**Kick-off: water cooling feedthrough for CF40 ports**

Builders of small coating and research chambers keep asking us for a way to cool a crystal head, shield or target plate inside the vacuum. They have one CF40 port to spare for it. We need a feedthrough that takes cooling water in and out through that port. Plan on 400 a year.

**Port side.** ISO 3669 CF40: flange 69.9 mm across and 12.7 mm thick, six M6 bolts on a 58.7 mm circle, copper gasket 48.1 x 36.8 x 2 mm, port bore 35 mm. The bolts go in and are tightened from the air side. The gasket joint must be helium-testable in place.

**Vacuum side.** Customers join their cooled part to two plain 1/4 inch (6.35 mm) tube ends. Both ends must stand at least 65 mm past the sealing face, to clear port necks, and neither more than 140 mm.

**Air side.** Customers bring plain 1/4 inch tube to ASTM A269, up to 6.48 mm across. They connect and remake it with hand spanners, one line at a time. Nothing may stand more than 140 mm out from the sealing face.

**Duty**
- Remove 1,200 W with a water temperature rise of 10 K at most. Keep the water under 2 m/s in our bores, so that flow noise stays off the crystal.
- Water at up to 10 bar.
- Vacuum to 1e-10 mbar, helium leak under 1e-9 mbar l/s.
- Bake at 300 °C, drained.
- No joint of ours may have water on one side and vacuum on the other.
- Customers support their own lines, but any end must survive an accidental 15 N sideways push without a permanent bend.
- Mass under 0.5 kg, since some ports sit on bellows.

**Cost.** Works cost under 150 euros.

**Our shop.** We are a small maker of vacuum fittings. Our lathe has no tool for profiling a face, and we hold no inch tube.

# The design

**Keeping the water away from the vacuum**

The rule that no joint may have water on one side and vacuum on the other settles the layout first. The obvious compact layout drills the waterway through the flange and welds a stub tube to each face. Each vacuum-side weld then holds back water, so that is out. A tube inside a tube needs a splitter in the vacuum to give two plain ends, and its welds break the same rule. I take two straight tubes that run unbroken through the flange. The flange welds then part air from vacuum, and any joint at a water fitting parts water from air.

The tube's outside is fixed at 6.35 mm, so only the wall is mine to choose. Removing 1,200 W at 10 K takes 1,200 / (4.18 x 10) = 28.7 g/s, about 1.7 l/min. A 0.049 inch wall leaves a bore of 3.86 mm and 2.45 m/s, which is too fast. A 0.020 inch wall is too weak for the sideways push. With an end 125 mm into the vacuum the lever to the weld is about 125 mm, and 15 N gives roughly 149 MPa. I want a factor of 1.5 on a yield of 205 MPa, so the limit is 137 MPa. The 0.035 inch (0.89 mm) wall passes both at nominal size: the bore is 4.57 mm, the water runs at 1.75 m/s, and the stress is 15 x 125.5 / 18.4 = 102 MPa. Hoop stress at 10 bar is 1 x 5.46 / (2 x 0.89) = 3 MPa, so pressure decides nothing.

Each tube is welded to the flange on the vacuum face only. Welding on the air face alone would leave a crevice 10.5 mm deep open to the vacuum. Welding both faces would shut gas in between them and hide a leak from the helium test. With one weld on the vacuum face, the 0.075 mm gap round the tube opens to air and traps nothing.

**Two nuts behind one small flange**

The customer's line is plain tube, the product is baked, and the joint has to be remade with spanners. Push-in fittings with rubber seals won't take 300 °C. Metal-gasket face seals would, but the customer would have to weld a gland to each line. A twin-ferrule compression fitting grips plain tube and is all metal. I buy it as a complete 1/4 inch socket-weld connector in 316: body, nut and both ferrules. Making 800 sets a year of small ferrules, one of them with a hard skin, isn't work for this shop, and standard spares will fit.

One drilled block carrying both ports would be a special part to machine, and would hold the nuts side by side, where spanners need more room. At 40 x 20 x 30 mm it would also weigh about 0.18 kg; with 0.33 kg of flange and 0.04 kg of tube that passes 0.5 kg before any nuts. Two separate connectors weigh about 55 g together.

The nuts measure 16.1 mm over their corners. For an open spanner on their 14.3 mm flats I allow about 15 mm from the nut's axis. Side by side, the tubes would have to be 23 mm apart, and the weld beads would then come within about 1 mm of the line of the port bore. I stagger the fittings by 50 mm instead and set the tubes at 20 mm centres. Beside each nut there is then only a 6.35 mm tube, whose surface is 16.8 mm from the nut's axis. The beads are 9.75 mm across and span 29.75 mm, which leaves 2.6 mm a side in the 35 mm bore.

The stagger needs no second tube length. The tube that is short in the vacuum is long in the air, so both are cut to 171.5 mm and project 75 and 125 mm from the sealing face. The shop holds no inch tube, so they are bought in 304, bright annealed, cut and deburred.

The tubes lie in line with two bolt holes. Those bolts' axes are still 11.3 mm from the nearest nut corner, enough for a socket on an M6 head.

**A knife edge without a profiling tool**

The flange is 304 bar, turned and then milled. 316LN would be harder at the edge, but the cost aim speaks for 304, and the flange never touches water. The standard sets the knife edge: 41.9 mm across, 0.65 mm under the land, in a 48.3 mm recess, with a 20 degree flank. When the lands meet, the two edges are 1.3 mm apart, so each sinks 0.35 mm into the 2 mm gasket.

With no profiling tool, small boring bars have to cut the flank. They need somewhere to finish, so the flank ends in a flat root 0.8 mm wide, as wide as the tool's edge. The root is 1.52 mm deep and the gasket reaches 1.0 mm below the land, so they stay 0.5 mm apart. Recess, edge and land are cut in one chucking.

Inside the edge the floor is sunk 2.2 mm, which keeps the 1.7 mm weld fillets below the land. Two grooves 1.5 mm wide and 0.7 mm deep cross the land and break through the recess wall, so sprayed helium reaches the gasket's rim. They end at that wall, 3.2 mm outside the knife edge. The tube holes are reamed to 6.5 mm for a close weld gap and chamfered 0.3 mm at the back, where the tubes enter. A narrow groove runs round the rim.

**Weld first, ferrules last**

1. Take the nut and ferrules off each connector.
2. Bottom the tube in the 7.1 mm socket, draw it back 1.5 mm for weld shrinkage, and TIG weld it with the bore purged by argon.
3. Pass the plain ends through the flange from the air side and set their projections in a jig.
4. Cover the knife edge and weld both tubes on the vacuum face. The fillet's leg is just under two tube walls, and the tubes leave 13.6 mm between them for the torch.
5. Remove the heat tint, wash, dry and test with helium.
6. Put in the ferrules, run the nuts finger tight, cap the knife edge and bag.

The customer pushes the line 15.2 mm in, to its stop, and turns the nut 1 1/4 turns, which is 1.6 mm. The nut still has thread for that, and it ends 3.2 mm short of the body's hexagon. A second spanner must hold that hexagon. I estimate 15 N·m at the nut; carried by the tube alone it would give 15,000 x 3.175 / 117 = 407 MPa in shear, and the tube would twist.

**Against the memo**

- CF40 port: met. Flange 69.9 x 12.7 mm; tubes and beads pass the 35 mm bore; bolts reachable from the air side.
- Gasket testable in place: met, by the two grooves.
- Plain ends between 65 and 140 mm: met, at 75 and 125 mm.
- Air side within 140 mm: met, 124.4 mm to the farther nut's end.
- Lines up to 6.48 mm: to be tested with a line at the top limit, which has only 0.02 mm to spare in the 6.5 mm bores.
- Remade with spanners, one line at a time: to be tested with customers' usual spanners. A head that reaches 15 mm from the nut's axis clears the neighbouring tube by about 2 mm; a wider one must be worked from the free side.
- 1,200 W at 10 K, under 2 m/s: met at nominal size only, 1.75 m/s in the narrowest bore. ASTM A269 lets the tube be 0.13 mm under on the outside and 15% over on the wall; the bore is then 4.18 mm and the water runs at 2.1 m/s. Before release the tube order must also ask for a bore of at least 4.3 mm, which keeps it to 1.98 m/s.
- 10 bar: met on strength, 3 MPa in the tube wall. Tightness of the ferrule joints on a line is to be tested.
- No joint between water and vacuum: met.
- 1e-10 mbar and 1e-9 mbar l/s: to be tested on each welded unit.
- 300 °C bake: met on materials, all stainless steel with silver on the nut threads. Leak tightness after a bake is to be tested.
- 15 N push: met, 102 MPa at the longest end, or 119 MPa with the smallest and thinnest tube that A269 allows, against 137 MPa.
- Under 0.5 kg: met, 0.43 kg.
- Under 150 euros: not costed. Prices for the bought parts and shop times for turning, milling, welding and testing have to be added up before release. Plain 304, complete bought connectors and one tube length serve it.

I accept some weak spots. A push of 15 N on the longest end already uses half of yield, so customers really must support their lines and cooled part. A nicked knife edge scraps the whole weldment. Each opening of the port takes a new gasket, and each new line takes new ferrules.

design.py (build123d, millimetres) builds the pieces and their assembly, and ends with product, the parts list, where each made piece names the folder of its shop programs. Its other words: bodies: what moves as one, the first standing still; joins: how the copies of a body hold; joints: a tree, each at 0 in the pose drawn; after: joints that move first; stops: copies that meet at the end of a range; order: each copy with the way it comes from, and how far; show: about six seconds of the product at work; stands: false if it is held, hung or bolted down; mounted: what a wall, door or bench holds; comes_out: pulls right out; part_of: the larger machine; in_place: wound, tied or threaded where it sits; yearly: how many are made in a year; spec: the ratings, loads, sizes and flows of such a product.

FILE: design.py
"""Two-tube cooling water feedthrough on a CF40 flange, with 1/4 inch twin-ferrule fittings on the air side."""
from math import ceil, hypot, radians, tan

from build123d import *


# Flange, CF40 to ISO 3669; depths from the sealing face
FLANGE_D, FLANGE_T, FLANGE_CHAMFER, EDGE_BREAK = 69.9, 12.7, 0.3, 0.15
BOLTS, BOLT_HOLE, BOLT_CIRCLE = 6, 6.8, 58.7
RECESS_D, FLOOR_DEPTH = 48.3, 2.2
KNIFE_D, KNIFE_DEPTH, KNIFE_FLANK = 41.9, 0.65, 20
ROOT_W = 0.8  # the flank ends in a flat root, clear under the gasket, as wide as the tool's edge
RIM_GROOVE_W, RIM_GROOVE_DEPTH = 0.9, 0.5
LEAK_GROOVE_W, LEAK_GROOVE_DEPTH = 1.5, 0.7
TUBE_HOLE = 6.5  # reamed for a close weld gap, and left open to the air side

# Tubes, 1/4 x 0.035 inch seamless, of one cut length
TUBE_D, TUBE_BORE, TUBE_L = 6.35, 4.57, 171.5
TUBE_CENTRES = 20
REACHES = (75, 125)  # upper and lower tube, from the sealing face into the vacuum

# Catalogue connector, 1/4 inch socket weld to 1/4 inch twin-ferrule port. Its body; lengths from the weld face
BODY_L, BOSS_D, BOSS_L, EDGE = 26.2, 12.1, 7.4, 0.4
BODY_AF, BODY_CORNERS, BODY_HEX_END = 12.7, 14.3, 16
NECK_D, NECK_END = 9.4, 18.6
THREAD_D, PITCH = 11.11, 1.27  # 7/16-20 UNF, 2A in 2B
HEX_BEVEL = 30
PORT_D, PORT_DEPTH, THROUGH_D = 6.5, 7.9, 4.8  # takes the user's 1/4 inch line, ASTM A269, up to 6.48 across
CONE_D, CONE_ANGLE = 8.5, 20
SOCKET_DEPTH, SHRINK_GAP = 7.1, 1.5  # the tube is drawn back before welding

# Its ferrules; lengths from their noses. The 1 1/4 turns of pulling up drive the front one 1.0 along the 1.1 of cone
# before it, and the back one 0.6 along the 0.7 of pocket, which leaves a gap of 0.5 between them
NOSE_D = 7.3
FRONT_D, FRONT_L, FRONT_TAPER, POCKET_D, POCKET_ANGLE = 9.2, 4.8, 12, 8.1, 30
BACK_D, BACK_L, BACK_NECK_D, BACK_NECK_L = 9, 2.5, 7.9, 1.8
RELIEF_D, RELIEF_ANGLE = 7, 12  # the back ferrule's bore flares, to lead the line in and let the nose hinge onto it
DRIVE_ANGLE = 15  # the nut's shoulder and the back ferrule's rear are coned alike, which centres the ferrule

# Its nut; lengths from the mouth
NUT_L, NUT_AF, NUT_CORNERS, NUT_CLOCK = 12.7, 14.29, 16.1, 14
COLLAR_D, COLLAR_L = 13.8, 3
NUT_BORE, NUT_DEPTH, NUT_EXIT = 9.8, 10.3, 6.55
SEAT_D, SEAT_L, SEAT_LEAD = 9.2, 0.8, 0.5  # holds the back ferrule's rim in line while the fitting lies level
NUT_THREAD_L = 8  # leaves thread for the 1 1/4 turns that swage the ferrules onto a line

# TIG fillets: the leg, and how far the pools' centres lie under the corner, which flattens the bead
FLANGE_BEAD, SOCKET_BEAD, RIPPLES = (1.7, 0.2), (2.2, 0.8), 16


def slope(degrees):
    return tan(radians(degrees))


ROOT_DEPTH = KNIFE_DEPTH + ((RECESS_D - KNIFE_D) / 2 - ROOT_W) * slope(KNIFE_FLANK)
THREAD_LEAD = (THREAD_D - NECK_D) / 2
BODY_BEVEL = (BODY_CORNERS - BOSS_D) / 2 * slope(HEX_BEVEL)
NUT_BEVEL = (NUT_CORNERS - COLLAR_D) / 2 * slope(HEX_BEVEL)
FRONT_TAPER_L = (FRONT_D - NOSE_D) / 2 / slope(FRONT_TAPER)
BACK_END = BACK_L + (BACK_D - RELIEF_D) / 2 * slope(DRIVE_ANGLE)

# Finger tight: each ferrule's nose lies in the cone before it, and the nut's shoulder on the back ferrule
FRONT_AT = BODY_L - (CONE_D - NOSE_D) / 2 / slope(CONE_ANGLE)
BACK_AT = FRONT_AT + FRONT_L - (POCKET_D - NOSE_D) / 2 / slope(POCKET_ANGLE)
NUT_AT = BACK_AT + BACK_L - (SEAT_D - BACK_D) / 2 * slope(DRIVE_ANGLE) - NUT_DEPTH


def make_flange():
    with BuildPart() as flange:
        Cylinder(FLANGE_D / 2, FLANGE_T, align=(Align.CENTER, Align.CENTER, Align.MAX))
        chamfer(flange.edges().sort_by(Axis.Z)[-1], FLANGE_CHAMFER)
        # Gasket recess, knife edge and sunken floor
        with BuildSketch(Plane.XZ):
            Polygon((0, 0), (0, -FLOOR_DEPTH), (KNIFE_D / 2, -FLOOR_DEPTH), (KNIFE_D / 2, -KNIFE_DEPTH), (RECESS_D / 2 - ROOT_W, -ROOT_DEPTH),
                    (RECESS_D / 2, -ROOT_DEPTH), (RECESS_D / 2, -EDGE_BREAK), (RECESS_D / 2 + EDGE_BREAK, 0), align=None)
        revolve(axis=Axis.Z, mode=Mode.SUBTRACT)
        # Rim groove
        with BuildSketch(Plane.XZ), Locations((FLANGE_D / 2, -FLANGE_T / 2)):
            Rectangle(2 * RIM_GROOVE_DEPTH, RIM_GROOVE_W)
        revolve(axis=Axis.Z, mode=Mode.SUBTRACT)
        # Leak-test grooves across the land
        with PolarLocations((FLANGE_D + RECESS_D) / 4, 2, start_angle=90):
            Box((FLANGE_D - RECESS_D) / 2 + LEAK_GROOVE_W, LEAK_GROOVE_W, 2 * LEAK_GROOVE_DEPTH, mode=Mode.SUBTRACT)
        with PolarLocations(BOLT_CIRCLE / 2, BOLTS):
            CounterSinkHole(BOLT_HOLE / 2, BOLT_HOLE / 2 + EDGE_BREAK, counter_sink_angle=90)
        with Locations((0, 0, -FLOOR_DEPTH)), PolarLocations(TUBE_CENTRES / 2, 2):
            CounterSinkHole(TUBE_HOLE / 2, TUBE_HOLE / 2 + EDGE_BREAK, counter_sink_angle=90)
        # The back's rim and holes are chamfered, under the washers and where the tubes go in
        chamfer(flange.faces().sort_by(Axis.Z)[0].edges(), FLANGE_CHAMFER)
    return flange.part


def make_tube():
    with BuildPart() as tube:
        Cylinder(TUBE_D / 2, TUBE_L, align=(Align.CENTER, Align.CENTER, Align.MIN))
        Hole(TUBE_BORE / 2)
        chamfer(tube.edges().filter_by(GeomType.CIRCLE), EDGE_BREAK)
    return tube.part


def make_fitting_body():
    with BuildPart() as body:
        # Weld boss, bevelled hexagon blank, neck and thread
        with BuildSketch(Plane.XZ):
            Polygon((0, 0), (BOSS_D / 2 - EDGE, 0), (BOSS_D / 2, EDGE), (BOSS_D / 2, BOSS_L), (BODY_CORNERS / 2, BOSS_L + BODY_BEVEL),
                    (BODY_CORNERS / 2, BODY_HEX_END - BODY_BEVEL), (BOSS_D / 2, BODY_HEX_END), (NECK_D / 2, BODY_HEX_END), (NECK_D / 2, NECK_END),
                    (THREAD_D / 2, NECK_END + THREAD_LEAD), (THREAD_D / 2, BODY_L - THREAD_LEAD), (NECK_D / 2, BODY_L), (0, BODY_L), align=None)
        revolve(axis=Axis.Z)
        with BuildSketch():
            RegularPolygon(BODY_AF / 2, 6, major_radius=False, rotation=30)
        extrude(amount=BODY_L, mode=Mode.INTERSECT)
        # Ferrule cone, port and tube stop
        with Locations((0, 0, BODY_L)):
            CounterSinkHole(PORT_D / 2, CONE_D / 2, PORT_DEPTH, 2 * CONE_ANGLE)
        # Weld socket and through bore
        with Locations(Plane.YX):
            CounterBoreHole(THROUGH_D / 2, PORT_D / 2, SOCKET_DEPTH)
    return body.part


def make_front_ferrule():
    with BuildPart() as ferrule:
        with BuildSketch(Plane.XZ):
            Polygon((0, 0), (NOSE_D / 2, 0), (FRONT_D / 2, FRONT_TAPER_L), (FRONT_D / 2, FRONT_L), (0, FRONT_L), align=None)
        revolve(axis=Axis.Z)
        with Locations((0, 0, FRONT_L)):
            CounterSinkHole(PORT_D / 2, POCKET_D / 2, counter_sink_angle=2 * POCKET_ANGLE)
    return ferrule.part


def make_back_ferrule():
    with BuildPart() as ferrule:
        with BuildSketch(Plane.XZ):
            Polygon((0, 0), (NOSE_D / 2, 0), (BACK_NECK_D / 2, BACK_NECK_L), (BACK_D / 2, BACK_NECK_L), (BACK_D / 2, BACK_L),
                    (RELIEF_D / 2, BACK_END), (0, BACK_END), align=None)
        revolve(axis=Axis.Z)
        with Locations((0, 0, BACK_END)):
            CounterSinkHole(PORT_D / 2, RELIEF_D / 2, counter_sink_angle=2 * RELIEF_ANGLE)
    return ferrule.part


def make_nut():
    with BuildPart() as nut:
        # Bevelled hexagon blank and collar
        with BuildSketch(Plane.XZ):
            Polygon((0, 0), (COLLAR_D / 2, 0), (NUT_CORNERS / 2, NUT_BEVEL), (NUT_CORNERS / 2, NUT_L - COLLAR_L - NUT_BEVEL),
                    (COLLAR_D / 2, NUT_L - COLLAR_L), (COLLAR_D / 2, NUT_L - EDGE), (COLLAR_D / 2 - EDGE, NUT_L), (0, NUT_L), align=None)
        revolve(axis=Axis.Z)
        with BuildSketch():
            RegularPolygon(NUT_AF / 2, 6, major_radius=False, rotation=30)
        extrude(amount=NUT_L, mode=Mode.INTERSECT)
        # Thread, ferrule room, the back ferrule's seat and driving shoulder, and the line's way in
        with Locations(Plane.YX):
            CounterSinkHole(THREAD_D / 2, THREAD_D / 2 + EDGE, NUT_THREAD_L, 90)
        with BuildSketch(Plane.XZ):
            Polygon((0, 0), (NUT_BORE / 2, 0), (NUT_BORE / 2, NUT_DEPTH - SEAT_L - SEAT_LEAD), (SEAT_D / 2, NUT_DEPTH - SEAT_L),
                    (SEAT_D / 2, NUT_DEPTH), (0, NUT_DEPTH + SEAT_D / 2 * slope(DRIVE_ANGLE)), align=None)
        revolve(axis=Axis.Z, mode=Mode.SUBTRACT)
        with Locations((0, 0, NUT_L)):
            CounterSinkHole(NUT_EXIT / 2, NUT_EXIT / 2 + EDGE, counter_sink_angle=90)
    return nut.part


def make_bead(leg, sunk):
    """A fillet round the tube, as a row of overlapping weld pools."""
    with BuildPart() as bead:
        with Locations((0, 0, -sunk)), PolarLocations(TUBE_D / 2 - sunk, RIPPLES):
            Sphere(hypot(leg + sunk, sunk), rotation=(0, 0, 180))
        split(bisect_by=Plane.XY)
        Hole(TUBE_D / 2)
    return bead.part


AXIS_Z = FLANGE_D / 2
TUBE_Z = (AXIS_Z + TUBE_CENTRES / 2, AXIS_Z - TUBE_CENTRES / 2)
WELD_X = [reach - TUBE_L + SOCKET_DEPTH - SHRINK_GAP for reach in REACHES]

if __name__ == "__main__":
    to_vacuum, to_air = Rot(0, 90, 0), Rot(0, -90, 0)
    tube, body, front, back, nut = make_tube(), make_fitting_body(), make_front_ferrule(), make_back_ferrule(), make_nut()
    flange_bead, socket_bead = make_bead(*FLANGE_BEAD), make_bead(*SOCKET_BEAD)
    sockets = [Pos(x, 0, z) for x, z in zip(WELD_X, TUBE_Z)]
    assembly = Compound(children=[
        Pos(0, 0, AXIS_Z) * to_vacuum * make_flange(),  # Flange-1
        *[Pos(reach - TUBE_L, 0, z) * to_vacuum * tube for reach, z in zip(REACHES, TUBE_Z)],  # Tube
        *[Pos(-FLOOR_DEPTH, 0, z) * to_vacuum * flange_bead for z in TUBE_Z],  # Flange bead
        *[at * to_vacuum * socket_bead for at in sockets],  # Socket bead
        *[at * to_air * body for at in sockets],  # Fitting body
        *[at * to_air * Pos(0, 0, FRONT_AT) * front for at in sockets],  # Front ferrule
        *[at * to_air * Pos(0, 0, BACK_AT) * back for at in sockets],  # Back ferrule
        *[at * to_air * Pos(0, 0, NUT_AT) * Rot(0, 0, NUT_CLOCK) * nut for at in sockets],  # Nut
    ])

LINES = (1, 2)
AIR, VACUUM = [-1, 0, 0], [1, 0, 0]
# A bead is no loose piece: only the wire is bought, and it is melted into both pieces
FILLER = {"bought": "TIG filler wire ER316L 1.2, laid as a fillet", "material": "stainless steel 316L", "finish": "stainless"}
FITTING = {"material": "stainless steel 316", "finish": "stainless"}
# The whole turns that take a nut off its thread; the ferrules come away inside it
TURNS = ceil((BODY_L - NUT_AT) / PITCH)
UNDONE, DRAWN_OUT, FERRULES = TURNS * 360, TURNS * PITCH, ("Back ferrule", "Front ferrule")

product = {
    "name": "CF40 two-tube cooling water feedthrough",
    "yearly": 400,
    "pieces": {
        "Flange": {"folder": "flange", "material": "stainless steel 304", "finish": "stainless"},
        "Tube": {"bought": f"seamless tube 1/4 x 0.035 inch, ASTM A269 TP304, bright annealed, cut to {TUBE_L} and deburred",
                 "material": "stainless steel 304", "finish": "stainless", "grams": 21},
        # The connector is bought complete, of cold-drawn bar; its nut and ferrules are taken off for welding, and are standard spares
        "Fitting body": {**FITTING, "bought": "twin-ferrule socket-weld connector 1/4 inch, type SS-400-6-4W, body", "grams": 17.5,
                         "threads": [{"male": True, "d": THREAD_D, "pitch": PITCH, "from": [0, 0, NECK_END], "to": [0, 0, BODY_L]}]},
        "Front ferrule": {**FITTING, "bought": "front ferrule 1/4 inch, type SS-403-1", "grams": 0.7},
        "Back ferrule": {**FITTING, "bought": "back ferrule 1/4 inch, type SS-404-1, hard skin on a ductile core", "grams": 0.4},
        "Nut": {**FITTING, "bought": "twin-ferrule nut 1/4 inch, type SS-402-1, thread silver plated", "inside": "silver", "grams": 9,
                "threads": [{"male": False, "d": THREAD_D, "pitch": PITCH, "from": [0, 0, 0], "to": [0, 0, NUT_THREAD_L]}]},
        "Flange bead": {**FILLER, "grams": 0.3},
        "Socket bead": {**FILLER, "grams": 0.6},
    },
    "bodies": {"weldment": ["Flange-1"], **{f"{piece} {n}": [f"{piece}-{n}"] for piece in ("Nut", *FERRULES) for n in LINES}},
    # TIG under argon purge; the flange is welded on its vacuum side only
    "joins": [join for n in LINES for join in (
        [f"Tube-{n}", f"Fitting body-{n}", "weld"], [f"Socket bead-{n}", f"Fitting body-{n}", "weld"], [f"Socket bead-{n}", f"Tube-{n}", "weld"],
        [f"Tube-{n}", "Flange-1", "weld"], [f"Flange bead-{n}", "Flange-1", "weld"], [f"Flange bead-{n}", f"Tube-{n}", "weld"])],
    "joints": [
        # The range starts at finger tight; on a line the nut goes 450 degrees further in, swaging the ferrules,
        # while a second spanner holds the body, and thread friction keeps it there
        *[{"name": f"Nut {n}", "type": "screw", "on": "weldment", "moves": f"Nut {n}", "at": [x - NUT_AT, 0, z], "axis": AIR,
           "pitch": PITCH, "range": [0, UNDONE], "comes_out": True} for n, x, z in zip(LINES, WELD_X, TUBE_Z)],
        # The ferrules are loose rings, centred by the cones and the nut's seat; they follow the nut out
        *[{"name": f"{piece} {n}", "type": "slide", "on": "weldment", "moves": f"{piece} {n}", "at": [x - BODY_L, 0, z], "axis": AIR,
           "range": [0, DRAWN_OUT], "comes_out": True, "after": {f"Nut {n}": UNDONE, **{f"{p} {n}": DRAWN_OUT for p in FERRULES[:k]}}}
          for k, piece in enumerate(FERRULES) for n, x, z in zip(LINES, WELD_X, TUBE_Z)]],
    # No hard stop: here the nut takes up the ferrules, which yield to a spanner
    "stops": [{"joint": f"Nut {n}", "at": 0, "between": [f"Nut-{n}", f"Back ferrule-{n}"]} for n in LINES],
    "order": [
        *[{"group": f"line {n}", "steps": [
            {"put": [f"Fitting body-{n}"]},
            {"put": [f"Tube-{n}"], "from": VACUUM, "travel": 10},
            {"put": [f"Socket bead-{n}"], "in_place": "poured"}]} for n in LINES],
        {"put": ["Flange-1"]},
        *[step for n in LINES for step in (
            {"put": [f"@line {n}"], "from": AIR, "travel": TUBE_L},
            {"put": [f"Flange bead-{n}"], "in_place": "poured"})],
        *[{"put": [f"{piece}-{n}" for n in LINES], "from": AIR, "travel": 15} for piece in ("Front ferrule", "Back ferrule", "Nut")],
    ],
    "show": [{"move": {**{f"Nut {n}": out * UNDONE for n in LINES}, **{f"{piece} {n}": out * DRAWN_OUT for piece in FERRULES for n in LINES}},
              "seconds": 3} for out in (1, 0)],
    "stands": False, "mounted": ["Flange-1"], "part_of": "vacuum chamber",
    "spec": {
        "mates": [["Flange-1", "CF40 flange", [0, 0, AXIS_Z], VACUUM],
                  *[[f"Tube-{n}", "tube 6.35", [reach, 0, z], VACUUM] for n, reach, z in zip(LINES, REACHES, TUBE_Z)],
                  *[[f"Fitting body-{n}", "twin-ferrule port 1/4", [x - BODY_L, 0, z], AIR] for n, x, z in zip(LINES, WELD_X, TUBE_Z)]],
        "vacuum": ["Flange-1", *[f"{piece}-{n}" for piece in ("Tube", "Flange bead") for n in LINES]],
        "wetted": [f"{piece}-{n}" for piece in ("Tube", "Fitting body", "Front ferrule") for n in LINES],
        "meets": ["water"], "mbar": 1e-10, "bake_c": 300, "bar": 10, "grams": 430, "size": [250, FLANGE_D, FLANGE_D],
        # Supply and return are one circuit, closed by the cooled part that the user joins to the plain ends
        "flows": [{"of": "water", "bar": 10, "in": [x - BODY_L + PORT_DEPTH, 0, z], "out": [reach - 1, 0, z], "bore": 4.5}
                  for x, reach, z in zip(WELD_X, REACHES, TUBE_Z)],
        "loads": [{"in": f"Tube-{n}", "bar": 10} for n in LINES],
    },
}
